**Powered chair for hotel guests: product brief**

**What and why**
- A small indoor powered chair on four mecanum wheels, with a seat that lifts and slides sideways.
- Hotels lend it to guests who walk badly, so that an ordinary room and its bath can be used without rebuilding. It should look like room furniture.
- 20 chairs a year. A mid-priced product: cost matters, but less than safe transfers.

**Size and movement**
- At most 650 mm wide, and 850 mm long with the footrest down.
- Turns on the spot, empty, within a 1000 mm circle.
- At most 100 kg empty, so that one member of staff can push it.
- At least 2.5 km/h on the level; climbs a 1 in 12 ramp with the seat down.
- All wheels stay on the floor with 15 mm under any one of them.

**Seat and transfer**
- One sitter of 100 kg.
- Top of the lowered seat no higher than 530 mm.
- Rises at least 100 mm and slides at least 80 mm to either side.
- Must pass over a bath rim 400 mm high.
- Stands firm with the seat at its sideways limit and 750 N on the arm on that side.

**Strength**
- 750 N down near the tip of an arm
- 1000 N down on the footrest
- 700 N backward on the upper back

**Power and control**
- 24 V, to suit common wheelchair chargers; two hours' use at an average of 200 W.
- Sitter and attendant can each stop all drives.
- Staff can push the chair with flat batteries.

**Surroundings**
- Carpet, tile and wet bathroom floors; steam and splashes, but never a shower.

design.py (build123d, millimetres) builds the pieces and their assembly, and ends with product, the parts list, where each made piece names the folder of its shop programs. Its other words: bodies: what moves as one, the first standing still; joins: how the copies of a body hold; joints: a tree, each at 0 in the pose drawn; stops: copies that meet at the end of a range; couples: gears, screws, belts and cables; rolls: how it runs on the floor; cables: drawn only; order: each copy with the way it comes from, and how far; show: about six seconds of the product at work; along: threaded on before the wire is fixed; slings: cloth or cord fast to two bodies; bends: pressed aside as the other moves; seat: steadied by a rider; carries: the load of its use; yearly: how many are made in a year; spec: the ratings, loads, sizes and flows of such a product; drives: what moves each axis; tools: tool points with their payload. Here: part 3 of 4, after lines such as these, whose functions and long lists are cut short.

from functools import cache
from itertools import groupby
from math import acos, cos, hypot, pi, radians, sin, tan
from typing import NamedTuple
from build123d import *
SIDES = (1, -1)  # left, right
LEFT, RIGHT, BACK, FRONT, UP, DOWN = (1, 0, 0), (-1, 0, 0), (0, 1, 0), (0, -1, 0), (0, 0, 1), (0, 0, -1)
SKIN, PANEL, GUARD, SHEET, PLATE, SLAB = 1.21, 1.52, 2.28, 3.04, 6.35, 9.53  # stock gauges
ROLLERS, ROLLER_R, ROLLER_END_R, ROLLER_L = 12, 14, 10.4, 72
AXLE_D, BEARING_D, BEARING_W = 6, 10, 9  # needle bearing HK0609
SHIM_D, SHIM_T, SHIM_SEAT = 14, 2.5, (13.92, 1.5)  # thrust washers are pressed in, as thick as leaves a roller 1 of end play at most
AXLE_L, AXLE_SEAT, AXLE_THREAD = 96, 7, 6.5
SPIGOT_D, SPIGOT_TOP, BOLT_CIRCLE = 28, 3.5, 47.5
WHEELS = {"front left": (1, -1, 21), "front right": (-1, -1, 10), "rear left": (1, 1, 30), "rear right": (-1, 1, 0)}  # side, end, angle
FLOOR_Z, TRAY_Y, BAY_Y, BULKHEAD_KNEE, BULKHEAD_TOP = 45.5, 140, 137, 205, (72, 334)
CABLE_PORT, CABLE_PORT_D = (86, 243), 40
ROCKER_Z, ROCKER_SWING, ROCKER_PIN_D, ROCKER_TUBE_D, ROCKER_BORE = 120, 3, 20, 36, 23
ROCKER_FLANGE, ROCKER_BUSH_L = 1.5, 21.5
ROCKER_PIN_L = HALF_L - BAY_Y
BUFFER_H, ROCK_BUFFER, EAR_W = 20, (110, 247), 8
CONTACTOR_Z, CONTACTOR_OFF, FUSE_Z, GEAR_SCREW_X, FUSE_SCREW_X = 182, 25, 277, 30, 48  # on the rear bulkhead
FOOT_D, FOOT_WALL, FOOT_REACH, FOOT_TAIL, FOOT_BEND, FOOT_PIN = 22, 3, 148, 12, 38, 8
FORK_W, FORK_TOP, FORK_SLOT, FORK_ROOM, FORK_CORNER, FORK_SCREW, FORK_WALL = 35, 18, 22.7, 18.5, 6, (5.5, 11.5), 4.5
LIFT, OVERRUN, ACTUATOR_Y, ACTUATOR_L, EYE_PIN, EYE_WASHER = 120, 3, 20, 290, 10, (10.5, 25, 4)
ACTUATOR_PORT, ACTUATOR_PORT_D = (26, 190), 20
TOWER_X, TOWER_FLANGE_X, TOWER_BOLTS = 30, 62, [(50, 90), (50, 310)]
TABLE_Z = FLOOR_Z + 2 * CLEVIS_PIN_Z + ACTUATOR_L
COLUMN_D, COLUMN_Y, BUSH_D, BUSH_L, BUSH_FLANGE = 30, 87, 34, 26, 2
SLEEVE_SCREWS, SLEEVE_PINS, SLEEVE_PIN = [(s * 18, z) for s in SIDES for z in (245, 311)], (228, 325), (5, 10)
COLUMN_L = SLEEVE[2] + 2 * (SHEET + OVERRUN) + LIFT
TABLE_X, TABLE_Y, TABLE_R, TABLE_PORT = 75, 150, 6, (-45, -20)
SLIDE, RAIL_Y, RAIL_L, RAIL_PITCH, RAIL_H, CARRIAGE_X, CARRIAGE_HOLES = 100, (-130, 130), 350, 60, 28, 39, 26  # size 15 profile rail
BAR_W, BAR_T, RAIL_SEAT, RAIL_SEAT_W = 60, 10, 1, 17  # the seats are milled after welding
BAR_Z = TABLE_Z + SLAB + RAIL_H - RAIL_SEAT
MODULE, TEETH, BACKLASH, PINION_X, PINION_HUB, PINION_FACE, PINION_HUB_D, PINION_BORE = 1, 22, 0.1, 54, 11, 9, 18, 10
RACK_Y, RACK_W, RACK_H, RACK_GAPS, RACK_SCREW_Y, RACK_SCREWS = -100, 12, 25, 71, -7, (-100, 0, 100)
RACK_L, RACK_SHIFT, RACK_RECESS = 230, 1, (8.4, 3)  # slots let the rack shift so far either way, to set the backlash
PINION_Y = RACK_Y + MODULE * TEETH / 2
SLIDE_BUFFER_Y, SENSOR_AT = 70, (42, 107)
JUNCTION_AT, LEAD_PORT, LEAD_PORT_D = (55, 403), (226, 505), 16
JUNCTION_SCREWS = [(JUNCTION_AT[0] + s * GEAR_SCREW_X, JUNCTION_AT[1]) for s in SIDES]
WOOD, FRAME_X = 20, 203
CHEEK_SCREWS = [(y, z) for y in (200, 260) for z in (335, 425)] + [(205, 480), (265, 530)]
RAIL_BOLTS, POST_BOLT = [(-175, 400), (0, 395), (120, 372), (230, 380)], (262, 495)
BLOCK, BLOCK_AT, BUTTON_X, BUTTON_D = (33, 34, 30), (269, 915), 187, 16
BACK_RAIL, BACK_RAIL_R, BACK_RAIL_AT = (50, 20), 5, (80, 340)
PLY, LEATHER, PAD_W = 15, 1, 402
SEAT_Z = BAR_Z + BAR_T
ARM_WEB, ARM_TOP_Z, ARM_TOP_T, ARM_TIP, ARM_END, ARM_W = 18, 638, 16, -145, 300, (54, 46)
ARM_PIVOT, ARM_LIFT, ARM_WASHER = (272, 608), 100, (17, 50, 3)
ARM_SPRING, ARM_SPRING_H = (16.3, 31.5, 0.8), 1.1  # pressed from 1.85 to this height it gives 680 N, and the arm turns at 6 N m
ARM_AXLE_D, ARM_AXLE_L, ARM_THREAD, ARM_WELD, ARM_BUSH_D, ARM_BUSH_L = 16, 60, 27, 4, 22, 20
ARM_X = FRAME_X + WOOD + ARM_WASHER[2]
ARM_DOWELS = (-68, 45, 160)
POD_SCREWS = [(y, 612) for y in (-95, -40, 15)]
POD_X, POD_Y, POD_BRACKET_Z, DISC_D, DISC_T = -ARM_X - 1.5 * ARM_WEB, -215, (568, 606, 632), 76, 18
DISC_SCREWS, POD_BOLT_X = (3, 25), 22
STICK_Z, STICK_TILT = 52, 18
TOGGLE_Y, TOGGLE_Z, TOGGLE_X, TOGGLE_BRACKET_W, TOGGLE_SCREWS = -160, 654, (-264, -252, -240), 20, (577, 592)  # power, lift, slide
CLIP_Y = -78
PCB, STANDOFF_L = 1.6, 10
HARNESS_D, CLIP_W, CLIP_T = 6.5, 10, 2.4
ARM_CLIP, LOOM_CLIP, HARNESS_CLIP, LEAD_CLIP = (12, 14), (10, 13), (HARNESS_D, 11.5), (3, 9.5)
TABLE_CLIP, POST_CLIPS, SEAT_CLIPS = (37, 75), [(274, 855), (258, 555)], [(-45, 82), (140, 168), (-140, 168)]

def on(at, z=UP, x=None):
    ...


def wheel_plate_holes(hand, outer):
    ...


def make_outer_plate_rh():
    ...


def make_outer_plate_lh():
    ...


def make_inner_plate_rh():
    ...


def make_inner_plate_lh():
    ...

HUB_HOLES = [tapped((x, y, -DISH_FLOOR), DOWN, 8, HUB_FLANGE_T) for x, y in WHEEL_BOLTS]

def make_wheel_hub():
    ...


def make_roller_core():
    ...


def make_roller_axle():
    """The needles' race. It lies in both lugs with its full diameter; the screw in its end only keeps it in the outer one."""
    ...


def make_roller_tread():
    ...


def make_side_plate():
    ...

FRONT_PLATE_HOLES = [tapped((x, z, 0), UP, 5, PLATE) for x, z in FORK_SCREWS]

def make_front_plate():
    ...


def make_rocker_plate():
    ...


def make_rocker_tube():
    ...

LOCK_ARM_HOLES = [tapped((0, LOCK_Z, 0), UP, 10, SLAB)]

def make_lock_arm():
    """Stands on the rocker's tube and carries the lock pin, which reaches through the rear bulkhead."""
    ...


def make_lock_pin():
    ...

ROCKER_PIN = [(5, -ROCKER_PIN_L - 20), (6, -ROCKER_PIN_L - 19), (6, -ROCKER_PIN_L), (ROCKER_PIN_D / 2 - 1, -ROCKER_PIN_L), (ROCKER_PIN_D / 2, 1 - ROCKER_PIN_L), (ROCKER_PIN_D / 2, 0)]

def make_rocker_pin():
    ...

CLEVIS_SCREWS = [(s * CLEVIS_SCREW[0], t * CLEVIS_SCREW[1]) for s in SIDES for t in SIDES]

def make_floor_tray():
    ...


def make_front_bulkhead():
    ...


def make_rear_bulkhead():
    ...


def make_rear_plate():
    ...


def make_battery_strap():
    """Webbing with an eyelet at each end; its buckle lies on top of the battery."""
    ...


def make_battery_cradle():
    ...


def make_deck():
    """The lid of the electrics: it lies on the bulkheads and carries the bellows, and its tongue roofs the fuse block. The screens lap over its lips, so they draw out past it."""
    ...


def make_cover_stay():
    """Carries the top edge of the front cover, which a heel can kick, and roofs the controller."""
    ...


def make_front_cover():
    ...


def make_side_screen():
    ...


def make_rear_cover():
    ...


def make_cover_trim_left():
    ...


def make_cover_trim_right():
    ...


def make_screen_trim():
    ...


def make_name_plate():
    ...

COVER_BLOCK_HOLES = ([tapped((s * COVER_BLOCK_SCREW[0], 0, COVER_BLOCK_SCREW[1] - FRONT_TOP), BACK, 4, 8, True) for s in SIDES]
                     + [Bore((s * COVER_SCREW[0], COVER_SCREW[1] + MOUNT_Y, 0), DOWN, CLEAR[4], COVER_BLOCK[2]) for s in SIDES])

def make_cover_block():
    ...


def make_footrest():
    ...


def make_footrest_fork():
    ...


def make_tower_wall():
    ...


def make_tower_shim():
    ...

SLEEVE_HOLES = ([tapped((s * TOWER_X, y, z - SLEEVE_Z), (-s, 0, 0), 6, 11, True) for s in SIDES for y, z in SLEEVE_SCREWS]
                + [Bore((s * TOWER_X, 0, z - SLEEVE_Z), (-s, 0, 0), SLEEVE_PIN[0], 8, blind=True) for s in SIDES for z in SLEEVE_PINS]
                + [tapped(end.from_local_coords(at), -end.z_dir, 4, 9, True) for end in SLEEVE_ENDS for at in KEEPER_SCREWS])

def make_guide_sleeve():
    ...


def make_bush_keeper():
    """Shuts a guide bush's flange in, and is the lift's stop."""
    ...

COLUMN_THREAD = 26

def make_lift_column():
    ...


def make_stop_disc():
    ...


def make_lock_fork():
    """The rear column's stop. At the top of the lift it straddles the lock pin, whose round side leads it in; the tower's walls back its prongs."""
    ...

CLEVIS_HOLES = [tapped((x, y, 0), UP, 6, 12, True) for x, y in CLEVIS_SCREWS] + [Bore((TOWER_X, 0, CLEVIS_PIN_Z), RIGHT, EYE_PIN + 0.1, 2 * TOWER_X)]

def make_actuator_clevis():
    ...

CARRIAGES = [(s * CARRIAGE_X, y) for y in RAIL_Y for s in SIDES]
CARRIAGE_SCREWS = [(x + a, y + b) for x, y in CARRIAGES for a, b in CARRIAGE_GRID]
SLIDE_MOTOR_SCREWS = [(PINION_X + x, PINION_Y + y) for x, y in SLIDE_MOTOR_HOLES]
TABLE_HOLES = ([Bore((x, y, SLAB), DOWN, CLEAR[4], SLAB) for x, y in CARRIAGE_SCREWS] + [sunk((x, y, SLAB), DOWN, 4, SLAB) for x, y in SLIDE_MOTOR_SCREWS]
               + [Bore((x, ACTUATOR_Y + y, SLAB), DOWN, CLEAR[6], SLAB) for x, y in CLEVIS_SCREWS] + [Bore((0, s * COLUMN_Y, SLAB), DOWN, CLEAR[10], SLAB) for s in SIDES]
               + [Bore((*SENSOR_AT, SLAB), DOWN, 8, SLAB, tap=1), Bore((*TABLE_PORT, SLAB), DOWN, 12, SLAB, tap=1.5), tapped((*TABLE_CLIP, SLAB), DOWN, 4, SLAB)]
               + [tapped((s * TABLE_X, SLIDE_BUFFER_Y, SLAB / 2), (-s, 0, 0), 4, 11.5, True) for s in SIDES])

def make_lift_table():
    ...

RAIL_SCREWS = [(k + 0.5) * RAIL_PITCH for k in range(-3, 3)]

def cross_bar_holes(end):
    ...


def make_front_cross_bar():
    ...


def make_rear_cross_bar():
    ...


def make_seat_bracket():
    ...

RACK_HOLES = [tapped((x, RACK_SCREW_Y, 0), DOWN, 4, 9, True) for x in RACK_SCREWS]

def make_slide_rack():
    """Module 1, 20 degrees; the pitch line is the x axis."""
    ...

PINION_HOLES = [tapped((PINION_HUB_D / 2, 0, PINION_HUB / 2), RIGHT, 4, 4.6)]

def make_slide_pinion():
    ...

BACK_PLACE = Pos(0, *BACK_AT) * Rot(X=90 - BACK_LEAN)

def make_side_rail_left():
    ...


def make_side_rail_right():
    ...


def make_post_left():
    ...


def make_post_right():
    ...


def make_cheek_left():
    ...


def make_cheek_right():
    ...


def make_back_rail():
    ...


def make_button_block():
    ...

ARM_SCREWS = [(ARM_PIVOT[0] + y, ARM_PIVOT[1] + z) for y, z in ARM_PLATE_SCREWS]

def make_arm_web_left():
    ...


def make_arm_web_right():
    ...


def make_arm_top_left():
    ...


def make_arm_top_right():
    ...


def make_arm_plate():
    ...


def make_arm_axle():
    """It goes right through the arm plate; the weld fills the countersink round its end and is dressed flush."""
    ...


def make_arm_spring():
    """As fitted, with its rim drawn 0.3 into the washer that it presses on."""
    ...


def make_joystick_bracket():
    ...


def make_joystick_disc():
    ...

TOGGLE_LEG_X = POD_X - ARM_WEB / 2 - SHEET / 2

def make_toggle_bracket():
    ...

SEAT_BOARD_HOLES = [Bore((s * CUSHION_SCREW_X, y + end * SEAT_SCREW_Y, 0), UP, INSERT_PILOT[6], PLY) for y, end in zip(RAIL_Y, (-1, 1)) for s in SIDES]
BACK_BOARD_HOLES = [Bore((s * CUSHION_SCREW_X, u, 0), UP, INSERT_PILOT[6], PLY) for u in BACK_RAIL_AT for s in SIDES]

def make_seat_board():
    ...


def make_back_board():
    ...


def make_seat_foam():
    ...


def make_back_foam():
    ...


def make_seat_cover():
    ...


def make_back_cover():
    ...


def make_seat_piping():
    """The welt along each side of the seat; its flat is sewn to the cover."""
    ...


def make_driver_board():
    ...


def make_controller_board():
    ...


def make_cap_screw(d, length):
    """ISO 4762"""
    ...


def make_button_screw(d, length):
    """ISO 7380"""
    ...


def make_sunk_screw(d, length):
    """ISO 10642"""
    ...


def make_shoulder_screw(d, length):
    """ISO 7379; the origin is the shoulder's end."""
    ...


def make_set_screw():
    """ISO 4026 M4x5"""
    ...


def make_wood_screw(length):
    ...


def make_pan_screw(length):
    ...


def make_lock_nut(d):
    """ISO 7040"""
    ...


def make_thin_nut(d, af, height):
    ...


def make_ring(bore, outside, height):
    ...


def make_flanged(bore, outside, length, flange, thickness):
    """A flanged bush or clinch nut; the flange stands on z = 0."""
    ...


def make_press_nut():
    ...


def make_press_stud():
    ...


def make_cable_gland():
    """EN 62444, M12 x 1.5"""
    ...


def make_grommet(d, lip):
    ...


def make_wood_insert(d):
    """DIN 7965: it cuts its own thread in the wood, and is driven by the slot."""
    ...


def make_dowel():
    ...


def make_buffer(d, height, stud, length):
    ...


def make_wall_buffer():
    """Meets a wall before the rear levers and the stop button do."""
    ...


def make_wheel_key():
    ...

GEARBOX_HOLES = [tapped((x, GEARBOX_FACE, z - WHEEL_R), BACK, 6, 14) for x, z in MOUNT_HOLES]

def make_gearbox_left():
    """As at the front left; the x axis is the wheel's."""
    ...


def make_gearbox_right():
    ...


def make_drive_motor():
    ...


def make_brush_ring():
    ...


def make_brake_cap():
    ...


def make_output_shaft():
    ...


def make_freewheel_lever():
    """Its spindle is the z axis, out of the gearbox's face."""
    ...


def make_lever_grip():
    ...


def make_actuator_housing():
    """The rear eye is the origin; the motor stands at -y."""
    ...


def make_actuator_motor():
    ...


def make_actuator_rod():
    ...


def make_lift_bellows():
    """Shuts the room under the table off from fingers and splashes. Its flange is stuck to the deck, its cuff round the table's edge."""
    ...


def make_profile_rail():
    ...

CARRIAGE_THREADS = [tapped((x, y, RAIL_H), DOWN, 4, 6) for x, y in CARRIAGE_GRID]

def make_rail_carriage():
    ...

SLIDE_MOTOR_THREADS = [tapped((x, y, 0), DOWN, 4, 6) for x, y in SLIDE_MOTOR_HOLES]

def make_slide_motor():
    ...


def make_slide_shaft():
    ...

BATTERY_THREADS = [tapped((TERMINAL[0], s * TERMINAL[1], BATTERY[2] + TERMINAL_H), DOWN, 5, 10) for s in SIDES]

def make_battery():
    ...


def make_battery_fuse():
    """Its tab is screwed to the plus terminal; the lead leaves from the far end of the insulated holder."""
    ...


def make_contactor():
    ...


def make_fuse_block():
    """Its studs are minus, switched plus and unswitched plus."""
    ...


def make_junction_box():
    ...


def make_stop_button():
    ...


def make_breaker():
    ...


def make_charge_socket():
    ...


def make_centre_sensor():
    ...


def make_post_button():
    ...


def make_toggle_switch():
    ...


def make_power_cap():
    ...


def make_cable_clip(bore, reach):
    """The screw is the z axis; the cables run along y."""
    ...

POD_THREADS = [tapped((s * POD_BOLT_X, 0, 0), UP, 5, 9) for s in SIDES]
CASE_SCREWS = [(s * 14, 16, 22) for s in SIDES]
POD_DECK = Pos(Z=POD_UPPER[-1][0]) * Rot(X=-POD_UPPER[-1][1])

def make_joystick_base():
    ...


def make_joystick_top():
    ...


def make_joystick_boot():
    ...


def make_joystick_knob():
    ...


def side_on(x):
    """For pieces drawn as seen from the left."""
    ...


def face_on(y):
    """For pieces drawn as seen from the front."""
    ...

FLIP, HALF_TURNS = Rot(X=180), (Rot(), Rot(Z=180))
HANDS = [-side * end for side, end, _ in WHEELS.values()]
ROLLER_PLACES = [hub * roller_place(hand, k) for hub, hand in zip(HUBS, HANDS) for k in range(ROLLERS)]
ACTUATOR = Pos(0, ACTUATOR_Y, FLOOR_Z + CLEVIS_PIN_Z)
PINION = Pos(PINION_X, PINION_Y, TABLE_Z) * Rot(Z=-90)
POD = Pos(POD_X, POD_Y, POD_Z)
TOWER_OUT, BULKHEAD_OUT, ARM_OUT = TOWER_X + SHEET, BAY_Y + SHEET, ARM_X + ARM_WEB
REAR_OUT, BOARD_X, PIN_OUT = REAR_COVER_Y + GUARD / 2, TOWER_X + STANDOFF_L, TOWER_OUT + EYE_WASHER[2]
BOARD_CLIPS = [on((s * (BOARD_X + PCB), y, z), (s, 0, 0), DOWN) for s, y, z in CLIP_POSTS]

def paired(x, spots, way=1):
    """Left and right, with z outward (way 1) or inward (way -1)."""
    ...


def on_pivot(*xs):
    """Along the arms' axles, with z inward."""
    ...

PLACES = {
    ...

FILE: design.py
    "Lift column": [Pos(0, s * COLUMN_Y, TABLE_Z - COLUMN_L) for s in SIDES],
    "Stop disc": [Pos(0, -COLUMN_Y, TABLE_Z - COLUMN_L - SLAB)],
    "Lock fork": [Pos(0, COLUMN_Y, TABLE_Z - COLUMN_L - SLAB)],
    "Column screw": [on((0, s * COLUMN_Y, TABLE_Z - COLUMN_L - SLAB), DOWN) for s in SIDES],
    "Table screw": [Pos(0, s * COLUMN_Y, TABLE_Z + SLAB) for s in SIDES],
    "Actuator housing": [ACTUATOR],
    "Actuator motor": [ACTUATOR * Pos(0, -46, 63)],
    "Actuator rod": [ACTUATOR],
    "Actuator clevis": [Pos(0, ACTUATOR_Y, FLOOR_Z), Pos(0, ACTUATOR_Y, TABLE_Z) * FLIP],
    "Lower clevis screw": [on((x, ACTUATOR_Y + y, FLOOR_Z - SHEET), DOWN) for x, y in CLEVIS_SCREWS],
    "Upper clevis screw": [Pos(x, ACTUATOR_Y + y, TABLE_Z + SLAB) for x, y in CLEVIS_SCREWS],
    "Actuator washer": [ACTUATOR * on((-TOWER_OUT, 0, 0), RIGHT)],
    "Lower actuator pin": [ACTUATOR * on((-PIN_OUT, 0, 0), LEFT)],
    "Upper actuator pin": [ACTUATOR * on((-TOWER_X, 0, ACTUATOR_L), LEFT)],
    "Actuator nut": [ACTUATOR * on((-PIN_OUT, 0, 0), RIGHT), ACTUATOR * on((-TOWER_X, 0, ACTUATOR_L), RIGHT)],
    "Lift table": [Pos(Z=TABLE_Z)],
    "Slide buffer": paired(TABLE_X, [(SLIDE_BUFFER_Y, TABLE_Z + SLAB / 2)]),
    "Slide motor": [Pos(PINION_X, PINION_Y, TABLE_Z)],
    "Slide shaft": [PINION],
    "Slide pinion": [PINION * Pos(Z=2)],
    "Set screw": [PINION * on((PINION_HUB_D / 2, 0, 2 + PINION_HUB / 2), LEFT)],
    "Slide motor screw": [Pos(x, y, TABLE_Z + SLAB) for x, y in SLIDE_MOTOR_SCREWS],
    "Centre sensor": [Pos(*SENSOR_AT, BAR_Z - 7)],
    "Sensor nut": [on((*SENSOR_AT, TABLE_Z), DOWN)],
    "Sensor target screw": [on((*SENSOR_AT, BAR_Z), DOWN)],
    "Rail carriage": [Pos(x, y, BAR_Z + RAIL_SEAT) * FLIP for x, y in CARRIAGES],
    "Carriage screw": [on((x, y, TABLE_Z), DOWN) for x, y in CARRIAGE_SCREWS],
    "Profile rail": [Pos(0, y, BAR_Z + RAIL_SEAT) * FLIP for y in RAIL_Y],
    "Rail screw": [on((x, y, BAR_Z + RAIL_SEAT - 9.7), DOWN) for y in RAIL_Y for x in RAIL_SCREWS],
    "Slide rack": [Pos(PINION_X, RACK_Y, BAR_Z)],
    "Rack screw": [Pos(PINION_X + x, RACK_Y + RACK_SCREW_Y, SEAT_Z - RACK_RECESS[1]) for x in RACK_SCREWS],
    "Front cross bar": [Pos(0, RAIL_Y[0], BAR_Z)],
    "Rear cross bar": [Pos(0, RAIL_Y[1], BAR_Z)],
    "Seat bracket": [side_on(FRAME_X - SHEET), side_on(-FRAME_X)],
    "Side rail left": [side_on(FRAME_X)],
    "Side rail right": [side_on(-FRAME_X)],
    "Post left": [side_on(FRAME_X)],
    "Post right": [side_on(-FRAME_X)],
    "Cheek left": [side_on(FRAME_X + WOOD)],
    "Cheek right": [side_on(-FRAME_X - WOOD)],
    "Cheek screw": paired(FRAME_X, CHEEK_SCREWS, -1),
    "Frame insert": paired(FRAME_X, [*RAIL_BOLTS, POST_BOLT], -1),
    "Frame screw": paired(FRAME_X - SHEET, [*RAIL_BOLTS, POST_BOLT], -1),
    "Lead bush": [on((-FRAME_X - 2 * WOOD, *LEAD_PORT), RIGHT)],
    "Junction box": [side_on(SHEET - FRAME_X) * Pos(JUNCTION_AT)],
    "Junction screw": [on((SHEET + 4 - FRAME_X, y, z), LEFT) for y, z in JUNCTION_SCREWS],
    "Back rail": [BACK_PLACE * Pos(0, u, -BACK_RAIL[1] / 2) for u in BACK_RAIL_AT],
    "Button block": [on((s * FRAME_X, *BLOCK_AT), UP, (-s, 0, 0)) for s in SIDES],
    "Post button": [Pos(s * BUTTON_X, BLOCK_AT[0], BLOCK_AT[1] + BLOCK[2] / 2) for s in SIDES],
    "Seat board": [Pos(Z=SEAT_Z)],
    "Seat foam": [Pos(Z=SEAT_Z)],
    "Seat cover": [Pos(Z=SEAT_Z)],
    "Seat piping": [Pos(s * (PAD_W / 2 + LEATHER + 0.5), 0, SEAT_Z) for s in SIDES],
    "Back board": [BACK_PLACE],
    "Back foam": [BACK_PLACE],
    "Back cover": [BACK_PLACE],
    "Cushion insert": [Pos(Z=SEAT_Z) * on(hole.at, DOWN) for hole in SEAT_BOARD_HOLES] + [BACK_PLACE * on(hole.at, DOWN) for hole in BACK_BOARD_HOLES],
    "Seat screw": [on((*hole.at[:2], BAR_Z), DOWN) for hole in SEAT_BOARD_HOLES],
    "Back screw": [BACK_PLACE * on((*hole.at[:2], -BACK_RAIL[1] - 1.6), DOWN) for hole in BACK_BOARD_HOLES],
    "Back washer": [BACK_PLACE * on((*hole.at[:2], -BACK_RAIL[1]), DOWN) for hole in BACK_BOARD_HOLES],
    "Arm bush": on_pivot(FRAME_X + (WOOD + ARM_BUSH_L) / 2),
    "Arm axle": on_pivot(ARM_X + PLATE),
    "Arm washer": on_pivot(ARM_X, FRAME_X),
    "Arm nut washer": on_pivot(FRAME_X - ARM_WASHER[2]),
    "Arm spring": on_pivot(FRAME_X - 2 * ARM_WASHER[2]),
    "Arm nut": on_pivot(FRAME_X - 2 * ARM_WASHER[2] - ARM_SPRING_H),
    "Arm plate": [on((s * ARM_X, *ARM_PIVOT), (s, 0, 0), BACK) for s in SIDES],
    "Arm insert": paired(ARM_X + PLATE, ARM_SCREWS, -1),
    "Arm plate screw": paired(ARM_X, ARM_SCREWS, -1),
    "Arm web left": [side_on(ARM_X)],
    "Arm web right": [side_on(-ARM_X)],
    "Arm top left": [Pos(ARM_X, 0, ARM_TOP_Z)],
    "Arm top right": [Pos(-ARM_X, 0, ARM_TOP_Z)],
    "Dowel": [Pos(s * (ARM_X + ARM_WEB / 2), y, ARM_TOP_Z - 20) for s in SIDES for y in ARM_DOWELS],
    "Joystick bracket": [side_on(-ARM_OUT - ARM_WEB)],
    "Joystick bracket screw": [on((-ARM_OUT - ARM_WEB, y, z), RIGHT) for y, z in POD_SCREWS],
    "Joystick disc": [POD * Pos(Z=-DISC_T)],
    "Disc screw": [POD * Pos(Y=y) for y in DISC_SCREWS],
    "Joystick base": [POD],
    "Joystick top": [POD],
    "Case screw": [POD * on(at, DOWN) for at in CASE_SCREWS],
    "Joystick boot": [POD * POD_DECK],
    "Joystick knob": [POD * Pos(Z=STICK_Z)],
    "Joystick screw": [POD * on((s * POD_BOLT_X, 0, -DISC_T), DOWN) for s in SIDES],
    "Toggle bracket": [face_on(TOGGLE_Y)],
    "Power switch": [Pos(TOGGLE_X[0], TOGGLE_Y, TOGGLE_Z)],
    "Power switch cap": [Pos(TOGGLE_X[0], TOGGLE_Y, TOGGLE_Z)],
    "Toggle switch": [Pos(x, TOGGLE_Y, TOGGLE_Z) for x in TOGGLE_X[1:]],
    "Toggle nut": [Pos(x, TOGGLE_Y, TOGGLE_Z) for x in TOGGLE_X],
    "Cable clip": [Pos(POD_X, CLIP_Y, POD_BRACKET_Z[0]) * FLIP],
    "Pan screw": [*(on((TOGGLE_LEG_X - SHEET / 2, TOGGLE_Y, z), RIGHT) for z in TOGGLE_SCREWS), on((POD_X, CLIP_Y, POD_BRACKET_Z[0] - CLIP_T), DOWN)],
    "Table gland": [on((*TABLE_PORT, TABLE_Z), DOWN)],
    "Loom clip": [BOARD_CLIPS[0], on((*TABLE_CLIP, TABLE_Z), DOWN, LEFT)],
    "Harness clip": [BOARD_CLIPS[1], on((*SEAT_CLIPS[0], SEAT_Z), DOWN, FRONT)],
    "Seat clip": [on((x, y, SEAT_Z), DOWN, BACK) for x, y in SEAT_CLIPS[1:]],
    "Post clip": [on((s * FRAME_X, *at), (-s, 0, 0), way) for s in SIDES for at, way in zip(POST_CLIPS, (BACK, FRONT))],
    "Clip washer": [place * Pos(Z=CLIP_T) for place in BOARD_CLIPS],
    "Table clip screw": [on((*TABLE_CLIP, TABLE_Z - CLIP_T), DOWN)],
    "Seat clip screw": [on((x, y, SEAT_Z - CLIP_T), DOWN) for x, y in SEAT_CLIPS],
    "Post clip screw": paired(FRAME_X - CLIP_T, POST_CLIPS, -1),
}


def placed(name, piece):
    return [place * piece for place in PLACES[name]]


if __name__ == "__main__":
    assembly = Compound(children=[
        *placed("Floor tray", make_floor_tray()),  # Floor tray
        *placed("Side plate", make_side_plate()),  # Side plate
        *placed("Front plate", make_front_plate()),  # Front plate
        *placed("Rear plate", make_rear_plate()),  # Rear plate
        *placed("Front bulkhead", make_front_bulkhead()),  # Front bulkhead
        *placed("Rear bulkhead", make_rear_bulkhead()),  # Rear bulkhead
        *placed("Grommet", make_grommet(CABLE_PORT_D, 2.5)),  # Grommet
        *placed("Rocker plate", make_rocker_plate()),  # Rocker plate
        *placed("Rocker tube", make_rocker_tube()),  # Rocker tube
        *placed("Lock arm", make_lock_arm()),  # Lock arm
        *placed("Lock pin", make_lock_pin()),  # Lock pin
        *placed("Lock pin screw", make_cap_screw(10, 30)),  # Lock pin screw
        *placed("Rocker bush", make_flanged(ROCKER_PIN_D + 0.08, ROCKER_BORE, ROCKER_BUSH_L, 30, ROCKER_FLANGE)),  # Rocker bush
        *placed("Rocker pin", make_rocker_pin()),  # Rocker pin
        *placed("Rocker nut", make_thin_nut(12, 19, 10)),  # Rocker nut
        *placed("Rocker buffer", make_buffer(BUFFER_H, BUFFER_H, 6, 18)),  # Rocker buffer
        *placed("Buffer nut", make_lock_nut(6)),  # Buffer nut
        *placed("Gearbox left", make_gearbox_left()),  # Gearbox left
        *placed("Gearbox right", make_gearbox_right()),  # Gearbox right
        *placed("Drive motor", make_drive_motor()),  # Drive motor
        *placed("Brush ring", make_brush_ring()),  # Brush ring
        *placed("Brake cap", make_brake_cap()),  # Brake cap
        *placed("Output shaft", make_output_shaft()),  # Output shaft
        *placed("Freewheel lever", make_freewheel_lever()),  # Freewheel lever
        *placed("Lever grip", make_lever_grip()),  # Lever grip
        *placed("Front gearbox screw", make_button_screw(6, 16)),  # Front gearbox screw
        *placed("Rear gearbox screw", make_sunk_screw(6, 16)),  # Rear gearbox screw
        *placed("Wheel key", make_wheel_key()),  # Wheel key
        *placed("Wheel hub", make_wheel_hub()),  # Wheel hub
        *placed("Outer plate RH", make_outer_plate_rh()),  # Outer plate RH
        *placed("Outer plate LH", make_outer_plate_lh()),  # Outer plate LH
        *placed("Inner plate RH", make_inner_plate_rh()),  # Inner plate RH
        *placed("Inner plate LH", make_inner_plate_lh()),  # Inner plate LH
        *placed("Wheel screw", make_cap_screw(8, 25)),  # Wheel screw
        *placed("Wheel washer", make_ring(13, 24, 2.5)),  # Wheel washer
        *placed("Wheel nut", make_lock_nut(12)),  # Wheel nut
        *placed("Roller core", make_roller_core()),  # Roller core
        *placed("Roller tread", make_roller_tread()),  # Roller tread
        *placed("Roller bearing", make_ring(AXLE_D + 0.03, BEARING_D, BEARING_W)),  # Roller bearing
        *placed("Roller shim", make_ring(AXLE_D + 0.2, SHIM_D, SHIM_T)),  # Roller shim
        *placed("Roller axle", make_roller_axle()),  # Roller axle
        *placed("Axle screw", make_button_screw(3, 8)),  # Axle screw
        *placed("Footrest fork", make_footrest_fork()),  # Footrest fork
        *placed("Fork screw", make_cap_screw(5, 10)),  # Fork screw
        *placed("Footrest", make_footrest()),  # Footrest
        *placed("Footrest wave washer", make_ring(8.4, 16, 0.5)),  # Footrest wave washer
        *placed("Footrest pin", make_shoulder_screw(FOOT_PIN, FORK_W)),  # Footrest pin
        *placed("Footrest nut", make_lock_nut(6)),  # Footrest nut
        *placed("Cover block", make_cover_block()),  # Cover block
        *placed("Cover block screw", make_button_screw(4, 12)),  # Cover block screw
        *placed("Cover stay", make_cover_stay()),  # Cover stay
        *placed("Stay nut", make_press_nut()),  # Stay nut
        *placed("Stay screw", make_button_screw(4, 8)),  # Stay screw
        *placed("Front cover", make_front_cover()),  # Front cover
        *placed("Front cover nut", make_press_nut()),  # Front cover nut
        *placed("Front cover screw", make_cap_screw(4, 25)),  # Front cover screw
        *placed("Cover trim left", make_cover_trim_left()),  # Cover trim left
        *placed("Cover trim right", make_cover_trim_right()),  # Cover trim right
        *placed("Name plate", make_name_plate()),  # Name plate
        *placed("Side screen", make_side_screen()),  # Side screen
        *placed("Screen trim", make_screen_trim()),  # Screen trim
        *placed("Screen nut", make_press_nut()),  # Screen nut
        *placed("Screen screw", make_button_screw(4, 8)),  # Screen screw

        *placed("Deck", make_deck()),  # Deck
        *placed("Deck nut", make_press_nut()),  # Deck nut
        *placed("Deck screw", make_button_screw(4, 8)),  # Deck screw
        *placed("Lift bellows", make_lift_bellows()),  # Lift bellows
        *placed("Rear cover", make_rear_cover()),  # Rear cover
        *placed("Rear cover stud", make_press_stud()),  # Rear cover stud
        *placed("Rear cover nut", make_lock_nut(6)),  # Rear cover nut
        *placed("Wall buffer", make_wall_buffer()),  # Wall buffer
        *placed("Stop button", make_stop_button()),  # Stop button
        *placed("Breaker", make_breaker()),  # Breaker
        *placed("Charge socket", make_charge_socket()),  # Charge socket
        *placed("Stop button nut", make_thin_nut(22, 27, 6)),  # Stop button nut
        *placed("Breaker nut", make_thin_nut(12, 15, 3)),  # Breaker nut
        *placed("Socket nut", make_thin_nut(16, 18, 2)),  # Socket nut
        *placed("Battery cradle", make_battery_cradle()),  # Battery cradle
        *placed("Battery", make_battery()),  # Battery
        *placed("Battery strap", make_battery_strap()),  # Battery strap
        *placed("Battery fuse", make_battery_fuse()),  # Battery fuse
        *placed("Terminal screw", make_cap_screw(5, 10)),  # Terminal screw
        *placed("Strap screw", make_button_screw(4, 10)),  # Strap screw
        *placed("Strap nut", make_press_nut()),  # Strap nut
        *placed("Contactor", make_contactor()),  # Contactor
        *placed("Contactor standoff", make_ring(4, 7.1, CONTACTOR_OFF)),  # Contactor standoff
        *placed("Fuse block", make_fuse_block()),  # Fuse block
        *placed("Switchgear screw", make_button_screw(4, 10)),  # Switchgear screw
        *placed("Switchgear nut", make_press_nut()),  # Switchgear nut
        *placed("Controller board", make_controller_board()),  # Controller board
        *placed("Controller standoff", make_ring(3, 4.2, STANDOFF_L)),  # Controller standoff
        *placed("Controller screw", make_cap_screw(3, 8)),  # Controller screw
        *placed("Driver board", make_driver_board()),  # Driver board
        *placed("Driver standoff", make_ring(3, 4.2, STANDOFF_L)),  # Driver standoff
        *placed("Driver screw", make_cap_screw(3, 8)),  # Driver screw
        *placed("Tower wall", make_tower_wall()),  # Tower wall
        *placed("Tower shim", make_tower_shim()),  # Tower shim
        *placed("Tower grommet", make_grommet(ACTUATOR_PORT_D, 1.5)),  # Tower grommet
        *placed("Tower nut", make_flanged(6, 8.7, 4.9, 11, 4)),  # Tower nut
        *placed("Tower screw", make_button_screw(6, 12)),  # Tower screw
        *placed("Guide sleeve", make_guide_sleeve()),  # Guide sleeve
        *placed("Sleeve screw", make_button_screw(6, 12)),  # Sleeve screw
        *placed("Sleeve pin", make_ring(3, *SLEEVE_PIN)),  # Sleeve pin
        *placed("Guide bush", make_flanged(COLUMN_D + 0.1, BUSH_D, BUSH_L, 42, BUSH_FLANGE)),  # Guide bush
        *placed("Bush keeper", make_bush_keeper()),  # Bush keeper
        *placed("Keeper screw", make_sunk_screw(4, 10)),  # Keeper screw
        *placed("Lift column", make_lift_column()),  # Lift column
        *placed("Stop disc", make_stop_disc()),  # Stop disc
        *placed("Lock fork", make_lock_fork()),  # Lock fork
        *placed("Column screw", make_sunk_screw(10, 30)),  # Column screw
        *placed("Table screw", make_button_screw(10, 30)),  # Table screw
        *placed("Actuator housing", make_actuator_housing()),  # Actuator housing
        *placed("Actuator motor", make_actuator_motor()),  # Actuator motor
        *placed("Actuator rod", make_actuator_rod()),  # Actuator rod
        *placed("Actuator clevis", make_actuator_clevis()),  # Actuator clevis
        *placed("Lower clevis screw", make_button_screw(6, 12)),  # Lower clevis screw
        *placed("Upper clevis screw", make_button_screw(6, 20)),  # Upper clevis screw
        *placed("Actuator washer", make_ring(*EYE_WASHER)),  # Actuator washer
        *placed("Lower actuator pin", make_shoulder_screw(EYE_PIN, TOWER_OUT + PIN_OUT)),  # Lower actuator pin
        *placed("Upper actuator pin", make_shoulder_screw(EYE_PIN, 2 * TOWER_X)),  # Upper actuator pin
        *placed("Actuator nut", make_lock_nut(8)),  # Actuator nut
        *placed("Lift table", make_lift_table()),  # Lift table
        *placed("Slide buffer", make_buffer(15, 25, 4, 10)),  # Slide buffer
        *placed("Slide motor", make_slide_motor()),  # Slide motor
        *placed("Slide shaft", make_slide_shaft()),  # Slide shaft
        *placed("Slide pinion", make_slide_pinion()),  # Slide pinion
        *placed("Set screw", make_set_screw()),  # Set screw
        *placed("Slide motor screw", make_sunk_screw(4, 14)),  # Slide motor screw
        *placed("Centre sensor", make_centre_sensor()),  # Centre sensor
        *placed("Sensor nut", make_thin_nut(8, 13, 4)),  # Sensor nut
        *placed("Sensor target screw", make_cap_screw(6, 8)),  # Sensor target screw
        *placed("Rail carriage", make_rail_carriage()),  # Rail carriage
        *placed("Carriage screw", make_button_screw(4, 14)),  # Carriage screw
        *placed("Profile rail", make_profile_rail()),  # Profile rail
        *placed("Rail screw", make_cap_screw(4, 16)),  # Rail screw
        *placed("Slide rack", make_slide_rack()),  # Slide rack
        *placed("Rack screw", make_button_screw(4, 14)),  # Rack screw
        *placed("Front cross bar", make_front_cross_bar()),  # Front cross bar
        *placed("Rear cross bar", make_rear_cross_bar()),  # Rear cross bar
        *placed("Seat bracket", make_seat_bracket()),  # Seat bracket
        *placed("Side rail left", make_side_rail_left()),  # Side rail left
        *placed("Side rail right", make_side_rail_right()),  # Side rail right
        *placed("Post left", make_post_left()),  # Post left
        *placed("Post right", make_post_right()),  # Post right
        *placed("Cheek left", make_cheek_left()),  # Cheek left
        *placed("Cheek right", make_cheek_right()),  # Cheek right
        *placed("Cheek screw", make_wood_screw(35)),  # Cheek screw
        *placed("Frame insert", make_wood_insert(6)),  # Frame insert
        *placed("Frame screw", make_button_screw(6, 16)),  # Frame screw
        *placed("Lead bush", make_flanged(LEAD_PORT_D - 2, LEAD_PORT_D, 2 * WOOD, 24, 1.5)),  # Lead bush
        *placed("Junction box", make_junction_box()),  # Junction box
        *placed("Junction screw", make_pan_screw(19)),  # Junction screw
        *placed("Back rail", make_back_rail()),  # Back rail
        *placed("Button block", make_button_block()),  # Button block
        *placed("Post button", make_post_button()),  # Post button
        *placed("Seat board", make_seat_board()),  # Seat board
        *placed("Seat foam", make_seat_foam()),  # Seat foam
        *placed("Seat cover", make_seat_cover()),  # Seat cover
        *placed("Seat piping", make_seat_piping()),  # Seat piping
        *placed("Back board", make_back_board()),  # Back board
        *placed("Back foam", make_back_foam()),  # Back foam
        *placed("Back cover", make_back_cover()),  # Back cover
        *placed("Cushion insert", make_wood_insert(6)),  # Cushion insert
        *placed("Seat screw", make_button_screw(6, 20)),  # Seat screw
        *placed("Back screw", make_button_screw(6, 35)),  # Back screw
        *placed("Back washer", make_ring(6.4, 18, 1.6)),  # Back washer
        *placed("Arm bush", make_ring(ARM_AXLE_D + 0.06, ARM_BUSH_D, ARM_BUSH_L)),  # Arm bush
        *placed("Arm axle", make_arm_axle()),  # Arm axle
        *placed("Arm washer", make_ring(*ARM_WASHER)),  # Arm washer
        *placed("Arm nut washer", make_ring(*ARM_WASHER)),  # Arm nut washer
        *placed("Arm spring", make_arm_spring()),  # Arm spring
        *placed("Arm nut", make_lock_nut(16)),  # Arm nut
        *placed("Arm plate", make_arm_plate()),  # Arm plate
        *placed("Arm insert", make_wood_insert(4)),  # Arm insert
        *placed("Arm plate screw", make_sunk_screw(4, 14)),  # Arm plate screw
        *placed("Arm web left", make_arm_web_left()),  # Arm web left
        *placed("Arm web right", make_arm_web_right()),  # Arm web right
        *placed("Arm top left", make_arm_top_left()),  # Arm top left
        *placed("Arm top right", make_arm_top_right()),  # Arm top right
        *placed("Dowel", make_dowel()),  # Dowel
        *placed("Joystick bracket", make_joystick_bracket()),  # Joystick bracket
        *placed("Joystick bracket screw", make_wood_screw(30)),  # Joystick bracket screw
        *placed("Joystick disc", make_joystick_disc()),  # Joystick disc
        *placed("Disc screw", make_wood_screw(35)),  # Disc screw
        *placed("Joystick base", make_joystick_base()),  # Joystick base
        *placed("Joystick top", make_joystick_top()),  # Joystick top
        *placed("Case screw", make_pan_screw(19)),  # Case screw
        *placed("Joystick boot", make_joystick_boot()),  # Joystick boot
        *placed("Joystick knob", make_joystick_knob()),  # Joystick knob
        *placed("Joystick screw", make_button_screw(5, 25)),  # Joystick screw
        *placed("Toggle bracket", make_toggle_bracket()),  # Toggle bracket
        *placed("Power switch", make_toggle_switch()),  # Power switch
        *placed("Power switch cap", make_power_cap()),  # Power switch cap
        *placed("Toggle switch", make_toggle_switch()),  # Toggle switch
        *placed("Toggle nut", make_thin_nut(6, 8, 2)),  # Toggle nut
        *placed("Cable clip", make_cable_clip(*ARM_CLIP)),  # Cable clip
        *placed("Pan screw", make_pan_screw(13)),  # Pan screw
        *placed("Table gland", make_cable_gland()),  # Table gland
        *placed("Loom clip", make_cable_clip(*LOOM_CLIP)),  # Loom clip
        *placed("Harness clip", make_cable_clip(*HARNESS_CLIP)),  # Harness clip
        *placed("Seat clip", make_cable_clip(*LEAD_CLIP)),  # Seat clip
        *placed("Post clip", make_cable_clip(*LEAD_CLIP)),  # Post clip
        *placed("Clip washer", make_ring(3.2, 7, 0.5)),  # Clip washer
        *placed("Table clip screw", make_button_screw(4, 10)),  # Table clip screw
        *placed("Seat clip screw", make_pan_screw(13)),  # Seat clip screw
        *placed("Post clip screw", make_pan_screw(13)),  # Post clip screw
    ])


# ---------------------------------------------------------------- the product

def all_of(*names):
    return [f"{name}-{k + 1}" for name in names for k in range(len(PLACES[name]))]


def share(k, parts, *names):
    """The k-th of so many equal shares of these pieces' copies."""
    return [copy for name in names for copy in all_of(name)[k * len(PLACES[name]) // parts:(k + 1) * len(PLACES[name]) // parts]]


def handed(k, right_hand, left_hand):
    """Wheel k's copy of a piece that comes in two hands."""
    return f"{right_hand if HANDS[k] > 0 else left_hand}-{k // 2 + 1}"


def female(holes):
    return [{"male": False, "d": h.d, "pitch": h.tap, "from": h.at, "to": tuple(Vector(h.at) + Vector(h.way) * h.depth)} for h in holes if h.tap]


def thread(d, pitch, start, end, male=True):
    return [{"male": male, "d": d, "pitch": pitch, "from": (0, 0, start), "to": (0, 0, end)}]


def made(material, finish, *names):
    return {name: {"folder": name.lower().replace(" ", "_"), "material": material, "finish": finish} for name in names}


def stock(name, finish, *names):
    return {piece: {"bought": name, "finish": finish} for piece in names}


def unit(name, *parts):
    return {piece: {"bought": name, "material": material, "finish": finish, "grams": grams} for piece, material, finish, grams in parts}


BLACK, BRIGHT, HONEY, BROWN = "#1c1d22 paint", "stainless steel", "#c58a48 varnish", "#77625c plastic"
PIECES = {
    **made("mild steel S235", BLACK, "Floor tray", "Side plate", "Front plate", "Rear plate", "Front bulkhead", "Rear bulkhead", "Rocker plate", "Rocker tube", "Footrest",
           "Cover stay", "Battery cradle", "Lock arm", "Front cross bar", "Rear cross bar", "Seat bracket"),
    **made("mild steel S235", "zinc steel", "Stop disc"),
    **made("structural steel S355", "zinc steel", "Arm plate", "Arm axle", "Toggle bracket"),
    **made("aluminium 7075-T6", "dark grey anodised aluminium", "Lift column"),
    **made("hardened shaft steel", "zinc steel", "Roller axle"),
    **made("steel C45", "blackened steel", "Slide rack", "Slide pinion"),
    **made("stainless steel 303", BRIGHT, "Rocker pin"),
    **made("aluminium A356", "#b4b4b0 paint", "Outer plate RH", "Outer plate LH", "Inner plate RH", "Inner plate LH"),
    **made("aluminium 6061-T6", "aluminium", "Wheel hub", "Roller core", "Footrest fork", "Cover block", "Guide sleeve", "Actuator clevis", "Lift table"),
    **made("aluminium 5052-H32", "aluminium", "Front cover", "Side screen", "Rear cover", "Name plate", "Tower wall", "Bush keeper"),
    **made("TPU", "#55575f plastic", "Roller tread"),
    **made("beech", HONEY, "Side rail left", "Side rail right", "Post left", "Post right", "Cheek left", "Cheek right", "Back rail", "Button block", "Arm web left", "Arm web right",
           "Arm top left", "Arm top right", "Joystick bracket", "Joystick disc"),
    **made("plywood", "plywood", "Seat board", "Back board"),
    **made("foam", "#e6dcb4 plastic", "Seat foam", "Back foam"),
    **made("leather", BROWN, "Seat cover", "Back cover"),
    **made("FR4", "green plastic", "Driver board", "Controller board"),
    **made("structural steel S355", "zinc steel", "Lock fork", "Lock pin"),
    **made("aluminium 5052-H32", "aluminium", "Deck", "Tower shim"),
    **unit("wheelchair worm gearbox motor 24 V 150 W, 40:1, 80 rpm, 12 N m, with 2 N m brake, encoder, suppression and freewheel lever",
           ("Gearbox left", "aluminium", "aluminium", 1350), ("Gearbox right", "aluminium", "aluminium", 1350), ("Drive motor", "steel", "black paint", 1650),
           ("Brush ring", "aluminium", "aluminium", 220), ("Brake cap", "steel", "black plastic", 380), ("Output shaft", "steel", "blackened steel", 350),
           ("Freewheel lever", "steel", "chrome", 75), ("Lever grip", "PVC", "black plastic", 3)),
    **unit("electric linear actuator 24 V, 3000 N, 10 mm/s, stroke 120, self-locking, with end switches and Hall encoder",
           ("Actuator housing", "aluminium", "aluminium", 850), ("Actuator motor", "steel", "black paint", 525), ("Actuator rod", "stainless steel", "chrome", 510)),
    **unit("seat adjuster worm gear motor 24 V 20 rpm, 3.5 N m, self-locking to 15 N m, shaft 10 x 22 in two bearings, with Hall encoder",
           ("Slide motor", "zinc alloy", "zinc", 560), ("Slide shaft", "steel", "steel", 30)),
    **unit("profile rail 15, 350 long, with two standard carriages, 11.4 kN", ("Profile rail", "bearing steel", "ground steel", 510), ("Rail carriage", "bearing steel", "ground steel", 180)),
    **unit("drawn cup needle bearing HK0609, 6 x 10 x 9, greased", ("Roller bearing", "bearing steel", "ground steel", 2.5)),
    **unit("wheelchair joystick module 24 V, spring-centred Hall stick, keypad and battery gauge, RS-485", ("Joystick base", "ABS", "#26262b plastic", 190),
           ("Joystick top", "ABS", "#303036 plastic", 230), ("Joystick boot", "rubber", "#4a4d57 plastic", 8), ("Joystick knob", "ABS", "#4a4d57 plastic", 22)),
    **unit("sealed lead-acid battery 12 V 20 Ah, 181 x 77 x 167", ("Battery", "ABS", "#3a3d4a plastic", 5900)),
    **unit("contactor 24 V coil, 80 A", ("Contactor", "PA6", "black plastic", 240)),
    **unit("blade fuse block 100 A, split plus bus, minus bus and four through terminals, with fuses 6 x 20 A, 7.5 A and 3 A", ("Fuse block", "PA6", "dark grey plastic", 170)),
    **unit("emergency stop button 22 mm, twist release, 1 NC", ("Stop button", "PA6", "#c0281e plastic", 45), ("Stop button nut", "PA6", "black plastic", 3)),
    **unit("thermal circuit breaker 50 A, push-pull: pulled out, it isolates the batteries", ("Breaker", "bakelite", "black plastic", 30), ("Breaker nut", "brass", "nickel", 2)),
    **unit("charge socket GX16, 3 female contacts, 24 V 5 A", ("Charge socket", "zinc alloy", "nickel", 12), ("Socket nut", "brass", "nickel", 1.3)),
    **unit("toggle switch M6, SPDT momentary-off-momentary", ("Toggle switch", "brass", "chrome", 5), ("Toggle nut", "brass", "nickel", 0.4)),
    **unit("toggle switch M6, on-off, 5 A 28 V DC, with red lever cap", ("Power switch", "brass", "chrome", 5), ("Power switch cap", "PVC", "#c0281e plastic", 0.2)),
    **unit("stainless push button 16 mm, momentary, raised", ("Post button", "stainless steel", BRIGHT, 14)),
    **unit("inductive proximity switch M8x1, 24 V, NPN, range 2 mm", ("Centre sensor", "stainless steel", BRIGHT, 18)),
    **unit("shoulder screw 8 x 35, M6, ISO 7379, A2", ("Footrest pin", "stainless steel", BRIGHT, 21)),
    **unit("shoulder screw 10 x 70, M8, ISO 7379, 12.9", ("Lower actuator pin", "alloy steel 12.9", "blackened steel", 58)),
    **unit("shoulder screw 10 x 60, M8, ISO 7379, 12.9", ("Upper actuator pin", "alloy steel 12.9", "blackened steel", 52)),
    **unit("flanged plain bush 20 x 23 x 21.5, flange 30, plastic", ("Rocker bush", "filled pa6 with solid lubricant", "dark grey plastic", 4)),
    **unit("flanged plain bush 30 x 34 x 26, flange 42, plastic", ("Guide bush", "filled pa6 with solid lubricant", "dark grey plastic", 9)),
    **unit("sintered bush ISO 2795, 16 x 22 x 20", ("Arm bush", "sintered bronze", "bronze", 24)),
    **unit("rubber buffer 20 x 20, 70 Shore A, 130 N/mm, one stud M6 x 18", ("Rocker buffer", "rubber", "black rubber", 15)),
    **unit("rubber buffer 15 x 25, one stud M4", ("Slide buffer", "rubber", "black rubber", 8)),
    **unit("rubber buffer 30 x 60, 70 Shore A, steel foot tapped M6", ("Wall buffer", "rubber", "black rubber", 60)),
    **unit("spring pin ISO 8752 5 x 10", ("Sleeve pin", "spring steel", "blackened steel", 1)),
    **unit("disc spring DIN 2093 C 31.5 x 16.3 x 0.8, free height 1.85, 687 N", ("Arm spring", "spring steel", "blackened steel", 3.6)),
    **unit("rubber grommet 40 x 34 x 3", ("Grommet", "rubber", "black rubber", 4)),
    **unit("rubber grommet 20 x 14 x 3", ("Tower grommet", "rubber", "black rubber", 2)),
    **unit("parallel key DIN 6885 A 5 x 5 x 25", ("Wheel key", "steel C45", "steel", 5)),
    **unit("screw-in insert for wood DIN 7965 M6 x 12", ("Frame insert", "steel", "zinc steel", 5), ("Cushion insert", "steel", "zinc steel", 5)),
    **unit("screw-in insert for wood DIN 7965 M4 x 8", ("Arm insert", "steel", "zinc steel", 1.5)),
    **unit("hexagon weld nut DIN 929 M12", ("Rocker nut", "mild steel S235", BLACK, 14)),
    **unit("junction box with 12-way terminal block and four keyed plugs", ("Junction box", "ABS", "black plastic", 30)),
    **unit("wood dowel 8 x 30, fluted beech", ("Dowel", "beech", "beech", 1)),
    **unit("plain thrust washer 6 x 14 x 2.5, plastic", ("Roller shim", "filled pa6 with solid lubricant", "dark grey plastic", 0.4)),
    **unit("battery strap, polyester webbing 25 x 560, with plastic cam buckle and two eyelets", ("Battery strap", "polyester webbing", "black plastic", 28)),
    **unit("battery terminal fuse 60 A 58 V in an insulated holder, tab for M5", ("Battery fuse", "PA6", "#c0281e plastic", 15)),
    **unit("rectangular bellows 150 x 300, coated fabric, 30 to 195 long", ("Lift bellows", "fabric", "black rubber", 130)),
    **unit("nylon cable bush 16 x 14 x 40, ribbed", ("Lead bush", "PA6", "black plastic", 3)),
    **unit("large washer ISO 7093 M6", ("Back washer", "stainless steel", BRIGHT, 3)),
    **unit("thick washer DIN 7349 M10", ("Actuator washer", "steel", "zinc steel", 12)),
    **unit("large washer ISO 7093 M16", ("Arm nut washer", "steel", "zinc steel", 41)),
    **unit("nylon thrust washer 17 x 50 x 3", ("Arm washer", "PA6", "black plastic", 6)),
    **unit("nylon loop clip for three leads, bore 12", ("Cable clip", "PA6", "dark grey plastic", 1)),
    **unit("nylon loop cable clamp, bore 10", ("Loom clip", "PA6", "dark grey plastic", 1)),
    **unit("nylon loop cable clamp, bore 6.5", ("Harness clip", "PA6", "dark grey plastic", 0.7)),
    **unit("nylon loop cable clamp, bore 3", *((name, "PA6", "dark grey plastic", 0.5) for name in ("Seat clip", "Post clip"))),
    **unit("bright PVC edge trim 8 x 4.4, 220 long", ("Cover trim left", "PVC", "chrome", 8), ("Cover trim right", "PVC", "chrome", 8)),
    **unit("bright PVC edge trim 8 x 4.4, 77 long", ("Screen trim", "PVC", "chrome", 3)),
    **unit("leather welt 3 mm", ("Seat piping", "leather", "#5f4c47 plastic", 2)),
    # Machine screws without a lock nut, and the rocker pin, go in with medium thread lock.
    **stock("ISO7380 M3x8", "blackened steel", "Axle screw"),
    **stock("ISO7380 M4x8", "blackened steel", "Screen screw", "Stay screw", "Deck screw"),
    **stock("ISO7380 M4x10", "blackened steel", "Strap screw", "Switchgear screw", "Table clip screw"),
    **stock("ISO7380 M4x12", "blackened steel", "Cover block screw"),
    **stock("ISO7380 M4x14", "blackened steel", "Rack screw", "Carriage screw"),
    **stock("ISO7380 M5x25", BRIGHT, "Joystick screw"),
    **stock("ISO7380 M6x12", "blackened steel", "Tower screw", "Sleeve screw", "Lower clevis screw"),
    **stock("ISO7380 M6x16", "blackened steel", "Front gearbox screw", "Frame screw"),
    **stock("ISO7380 M6x20", "blackened steel", "Upper clevis screw", "Seat screw"),
    **stock("ISO7380 M6x35", BRIGHT, "Back screw"),
    **stock("ISO7380 M10x30", "blackened steel", "Table screw"),
    **stock("ISO10642 M4x10", "blackened steel", "Keeper screw"),
    **stock("ISO10642 M4x14", "blackened steel", "Arm plate screw", "Slide motor screw"),
    **stock("ISO10642 M6x16", "blackened steel", "Rear gearbox screw"),
    **stock("ISO10642 M10x30", "blackened steel", "Column screw"),
    **stock("ISO4762 M3x8", BRIGHT, "Controller screw", "Driver screw"),
    **stock("ISO4762 M4x16", "blackened steel", "Rail screw"),
    **stock("ISO4762 M4x25", "blackened steel", "Front cover screw"),
    **stock("ISO4762 M5x10", BRIGHT, "Fork screw", "Terminal screw"),
    **stock("ISO4762 M6x8", "blackened steel", "Sensor target screw"),
    **stock("ISO4762 M8x25", "blackened steel", "Wheel screw"),
    **stock("ISO4762 M10x30", "blackened steel", "Lock pin screw"),
    **stock("ISO4026 M4x5", "blackened steel", "Set screw"),
    **stock("ISO7040 M6", BRIGHT, "Buffer nut", "Footrest nut", "Rear cover nut"),
    **stock("ISO7040 M8", "zinc steel", "Actuator nut"),
    **stock("ISO7040 M12", "blackened steel", "Wheel nut"),
    **stock("ISO7040 M16", "zinc steel", "Arm nut"),
    **stock("ISO4035 M8x1", BRIGHT, "Sensor nut"),
    **stock("ISO7089 M3", BRIGHT, "Clip washer"),
    **stock("ISO7089 M12", "zinc steel", "Wheel washer"),
    **stock("DIN137 M8", BRIGHT, "Footrest wave washer"),
    **stock("CLINCH M4", "zinc steel", "Screen nut", "Deck nut", "Front cover nut", "Stay nut", "Strap nut", "Switchgear nut"),
    **stock("CLINCH M6", "zinc steel", "Tower nut"),
    **stock("STUD M6x15", "zinc steel", "Rear cover stud"),
    **stock("GLAND M12", "black plastic", "Table gland"),
    **stock("STANDOFF M3x10", "zinc steel", "Controller standoff", "Driver standoff"),
    **stock("STANDOFF M4x25", "zinc steel", "Contactor standoff"),
    **stock("WOOD 4x30", BRIGHT, "Joystick bracket screw"),
    **stock("WOOD 4x35", BRIGHT, "Cheek screw", "Disc screw"),
    **stock("TAPPING 3.5x13", BRIGHT, "Pan screw", "Seat clip screw", "Post clip screw"),
    **stock("TAPPING 3.5x19", BRIGHT, "Junction screw", "Case screw"),
}
PIECES["Grommet"]["flexible"] = PIECES["Tower grommet"]["flexible"] = PIECES["Arm spring"]["flexible"] = True
THREADS = {
    "Cover block": female(COVER_BLOCK_HOLES), "Outer plate RH": female(wheel_plate_holes(1, True)), "Outer plate LH": female(wheel_plate_holes(-1, True)), "Wheel hub": female(HUB_HOLES),
    "Front plate": female(FRONT_PLATE_HOLES), "Guide sleeve": female(SLEEVE_HOLES), "Actuator clevis": female(CLEVIS_HOLES), "Lift table": female(TABLE_HOLES),
    "Front cross bar": female(cross_bar_holes(-1)), "Rear cross bar": female(cross_bar_holes(1)), "Slide rack": female(RACK_HOLES), "Slide pinion": female(PINION_HOLES),
    "Lift column": thread(10, 1.5, 0, COLUMN_THREAD, False) + thread(10, 1.5, COLUMN_L, COLUMN_L - COLUMN_THREAD, False),
    "Rocker pin": thread(12, 1.75, -ROCKER_PIN_L - 2.7, ROCKER_PIN[0][1]), "Output shaft": thread(12, 1.75, SPIGOT_TOP, SPIGOT_TOP + 18),
    "Gearbox left": female(GEARBOX_HOLES), "Gearbox right": female([h._replace(at=(-h.at[0], *h.at[1:])) for h in GEARBOX_HOLES]),
    "Rail carriage": female(CARRIAGE_THREADS), "Slide motor": female(SLIDE_MOTOR_THREADS), "Joystick base": female(POD_THREADS),
    "Roller axle": thread(3, 0.5, 0, AXLE_THREAD, False), "Footrest pin": thread(6, 1, 0, -11), "Arm axle": thread(16, 2, ARM_AXLE_L - ARM_THREAD, ARM_AXLE_L),
    "Lower actuator pin": thread(8, 1.25, 0, -13), "Upper actuator pin": thread(8, 1.25, 0, -13), "Wall buffer": thread(6, 1, 0, 12, False),
    "Lock arm": female(LOCK_ARM_HOLES), "Battery": female(BATTERY_THREADS),
    "Rocker buffer": thread(6, 1, 0, -18), "Slide buffer": thread(4, 0.7, 0, -10), "Centre sensor": thread(8, 1, 0, -50),
    **dict.fromkeys(("Frame insert", "Cushion insert"), thread(6, 1, 0, -12, False) + thread(12, -3.5, 0, -12)),
    "Arm insert": thread(4, 0.7, 0, -8, False) + thread(8, -2.5, 0, -8), "Rocker nut": thread(12, 1.75, 0, 10, False),
    "Stop button": thread(22, 1.5, 0, -13), "Stop button nut": thread(22, 1.5, 0, 6, False), "Breaker": thread(12, 1, -GUARD, 8), "Breaker nut": thread(12, 1, 0, 3, False),
    "Charge socket": thread(16, 1, -GUARD, 9), "Socket nut": thread(16, 1, 0, 2, False), **dict.fromkeys(("Power switch", "Toggle switch"), thread(6, 0.75, -SHEET, 5.5)),
    "Toggle nut": thread(6, 0.75, 0, 2, False),
}

GEARBOX = [handed(k, "Gearbox left", "Gearbox right") for k in range(4)]
ROLLER_COUNT = len(ROLLER_PLACES)
ROLLER_NAMES = [f"{name} roller {k + 1}" for name in WHEELS for k in range(ROLLERS)]
CARRIER = ["chassis", "chassis", "rocker", "rocker"]
ARM_PARTS = ("Arm axle", "Arm washer", "Arm nut washer", "Arm spring", "Arm nut", "Arm plate", "Arm insert", "Arm plate screw", "Dowel")


def gearmotor(k):
    return [GEARBOX[k], *share(k, 4, "Drive motor", "Brush ring", "Brake cap")]


BODIES = {
    "chassis": all_of("Floor tray"),
    "rocker": all_of("Rocker plate", "Rocker tube", "Lock arm", "Lock pin", "Lock pin screw", "Rocker bush", "Rear gearbox screw") + gearmotor(2) + gearmotor(3),
    **{f"{name} wheel": [handed(k, "Outer plate RH", "Outer plate LH"), handed(k, "Inner plate RH", "Inner plate LH"),
                         *share(k, 4, "Output shaft", "Wheel key", "Wheel hub", "Wheel screw", "Wheel washer", "Wheel nut", "Roller axle", "Axle screw")] for k, name in enumerate(WHEELS)},
    **{name: share(k, ROLLER_COUNT, "Roller core", "Roller tread", "Roller bearing", "Roller shim") for k, name in enumerate(ROLLER_NAMES)},
    **{f"{name} lever": share(k, 4, "Freewheel lever", "Lever grip") for k, name in enumerate(WHEELS)},
    "footrest": all_of("Footrest"),
    "table": ["Actuator clevis-2", "Actuator nut-2", "Loom clip-2",
              *all_of("Lift table", "Lift column", "Stop disc", "Lock fork", "Column screw", "Table screw", "Actuator rod", "Upper clevis screw", "Upper actuator pin", "Slide buffer", "Slide motor", "Slide motor screw",
                      "Centre sensor", "Sensor nut", "Rail carriage", "Carriage screw", "Table gland", "Table clip screw")],
    "pinion": all_of("Slide shaft", "Slide pinion", "Set screw"),
    "seat": all_of("Profile rail", "Rail screw", "Slide rack", "Rack screw", "Sensor target screw", "Front cross bar", "Rear cross bar", "Seat bracket", "Side rail left", "Side rail right",
                   "Post left", "Post right", "Cheek left", "Cheek right", "Cheek screw", "Frame insert", "Frame screw", "Back rail", "Button block", "Post button", "Seat board", "Seat foam",
                   "Seat cover", "Seat piping", "Back board", "Back foam", "Back cover", "Cushion insert", "Seat screw", "Back screw", "Back washer", "Arm bush",
                   "Lead bush", "Junction box", "Junction screw", "Seat clip", "Seat clip screw", "Post clip", "Post clip screw") + ["Harness clip-2"],
    "left arm": all_of("Arm web left", "Arm top left") + share(0, 2, *ARM_PARTS),
    "right arm": share(1, 2, *ARM_PARTS) + all_of("Arm web right", "Arm top right", "Joystick bracket", "Joystick bracket screw", "Joystick disc", "Disc screw", "Joystick base", "Joystick top",
                                                  "Case screw", "Joystick boot", "Joystick screw", "Toggle bracket", "Power switch", "Power switch cap", "Toggle switch", "Toggle nut", "Cable clip", "Pan screw"),
    "stick": all_of("Joystick knob"),
}


def joined(kind, these, those):
    return [[a, b, kind] for a in these for b in those]


def side_joins(k, hand):
    """Wood is glued with PVA; the post button is bedded in silicone, so that it can be pushed out."""
    post, web = all_of(f"Post {hand}"), all_of(f"Arm web {hand}")
    return [*joined("press", share(k, 2, "Screen nut"), share(k, 2, "Side screen")), *joined("glue", share(k, 2, "Screen trim"), share(k, 2, "Side screen")),
            *joined("press", share(k, 2, "Driver standoff", "Tower nut"), share(k, 2, "Tower wall")), *joined("press", share(k, 2, "Guide bush"), share(k, 2, "Guide sleeve")),
            *joined("press", share(k, 2, "Arm bush"), post), *joined("press", share(k, 4, "Sleeve pin") + share(k + 2, 4, "Sleeve pin"), share(k, 2, "Guide sleeve")),
            *joined("glue", all_of(f"Cheek {hand}", "Back rail") + share(k, 2, "Button block"), post), *joined("glue", share(k, 2, "Post button"), share(k, 2, "Button block")),
            *joined("glue", all_of(f"Arm top {hand}") + share(k, 2, "Dowel"), web), *joined("glue", share(k, 2, "Dowel"), all_of(f"Arm top {hand}")),
            *joined("weld", share(k, 2, "Arm axle"), share(k, 2, "Arm plate"))]


JOINS = [
    # Welds are MIG
    *joined("weld", all_of("Side plate"), all_of("Floor tray", "Front plate", "Rear plate", "Front bulkhead", "Rear bulkhead")),
    *joined("weld", all_of("Floor tray"), all_of("Front bulkhead", "Rear bulkhead")), *joined("weld", all_of("Rocker tube"), all_of("Rocker plate", "Lock arm")),
    *joined("weld", all_of("Seat bracket"), all_of("Front cross bar", "Rear cross bar")), ["Rocker nut-1", "Rear bulkhead-1", "weld"], ["Cover stay-1", "Front bulkhead-1", "weld"],
    *joined("press", all_of("Strap nut"), all_of("Floor tray")), *joined("press", all_of("Switchgear nut", "Contactor standoff"), all_of("Rear bulkhead")),
    *joined("press", all_of("Stay nut"), all_of("Cover stay")), *joined("press", all_of("Rear cover stud"), all_of("Rear plate")),
    *joined("press", all_of("Controller standoff"), all_of("Front bulkhead")), *joined("press", all_of("Front cover nut"), all_of("Front cover")),
    *joined("glue", all_of("Cover trim left", "Cover trim right", "Name plate"), all_of("Front cover")),
    *([f"Roller tread-{k + 1}", f"Roller core-{k + 1}", "overmould"] for k in range(ROLLER_COUNT)),
    *([ring, f"Roller core-{k // 2 + 1}", "press"] for name in ("Roller bearing", "Roller shim") for k, ring in enumerate(all_of(name))),
    *side_joins(0, "left"), *side_joins(1, "right"), *joined("press", all_of("Deck nut"), all_of("Deck")), ["Lift bellows-1", "Deck-1", "glue"],
    *joined("press", all_of("Lead bush"), all_of("Cheek right", "Post right")),  # its ribs bite into the wood
    # The covers are sewn from panels, and their hems are glued and stapled to the boards
    *joined("glue", all_of("Seat foam", "Seat cover"), all_of("Seat board")), *joined("glue", all_of("Back foam", "Back cover"), all_of("Back board")),
    *joined("sew", all_of("Seat piping"), all_of("Seat cover")),
]


def hinge(name, base, place, **more):
    return {"name": name, "type": "hinge", "on": base, "moves": name, "at": tuple(place.position), "axis": tuple(place.z_axis.direction), **more}


RAISED = {"lift": LIFT}
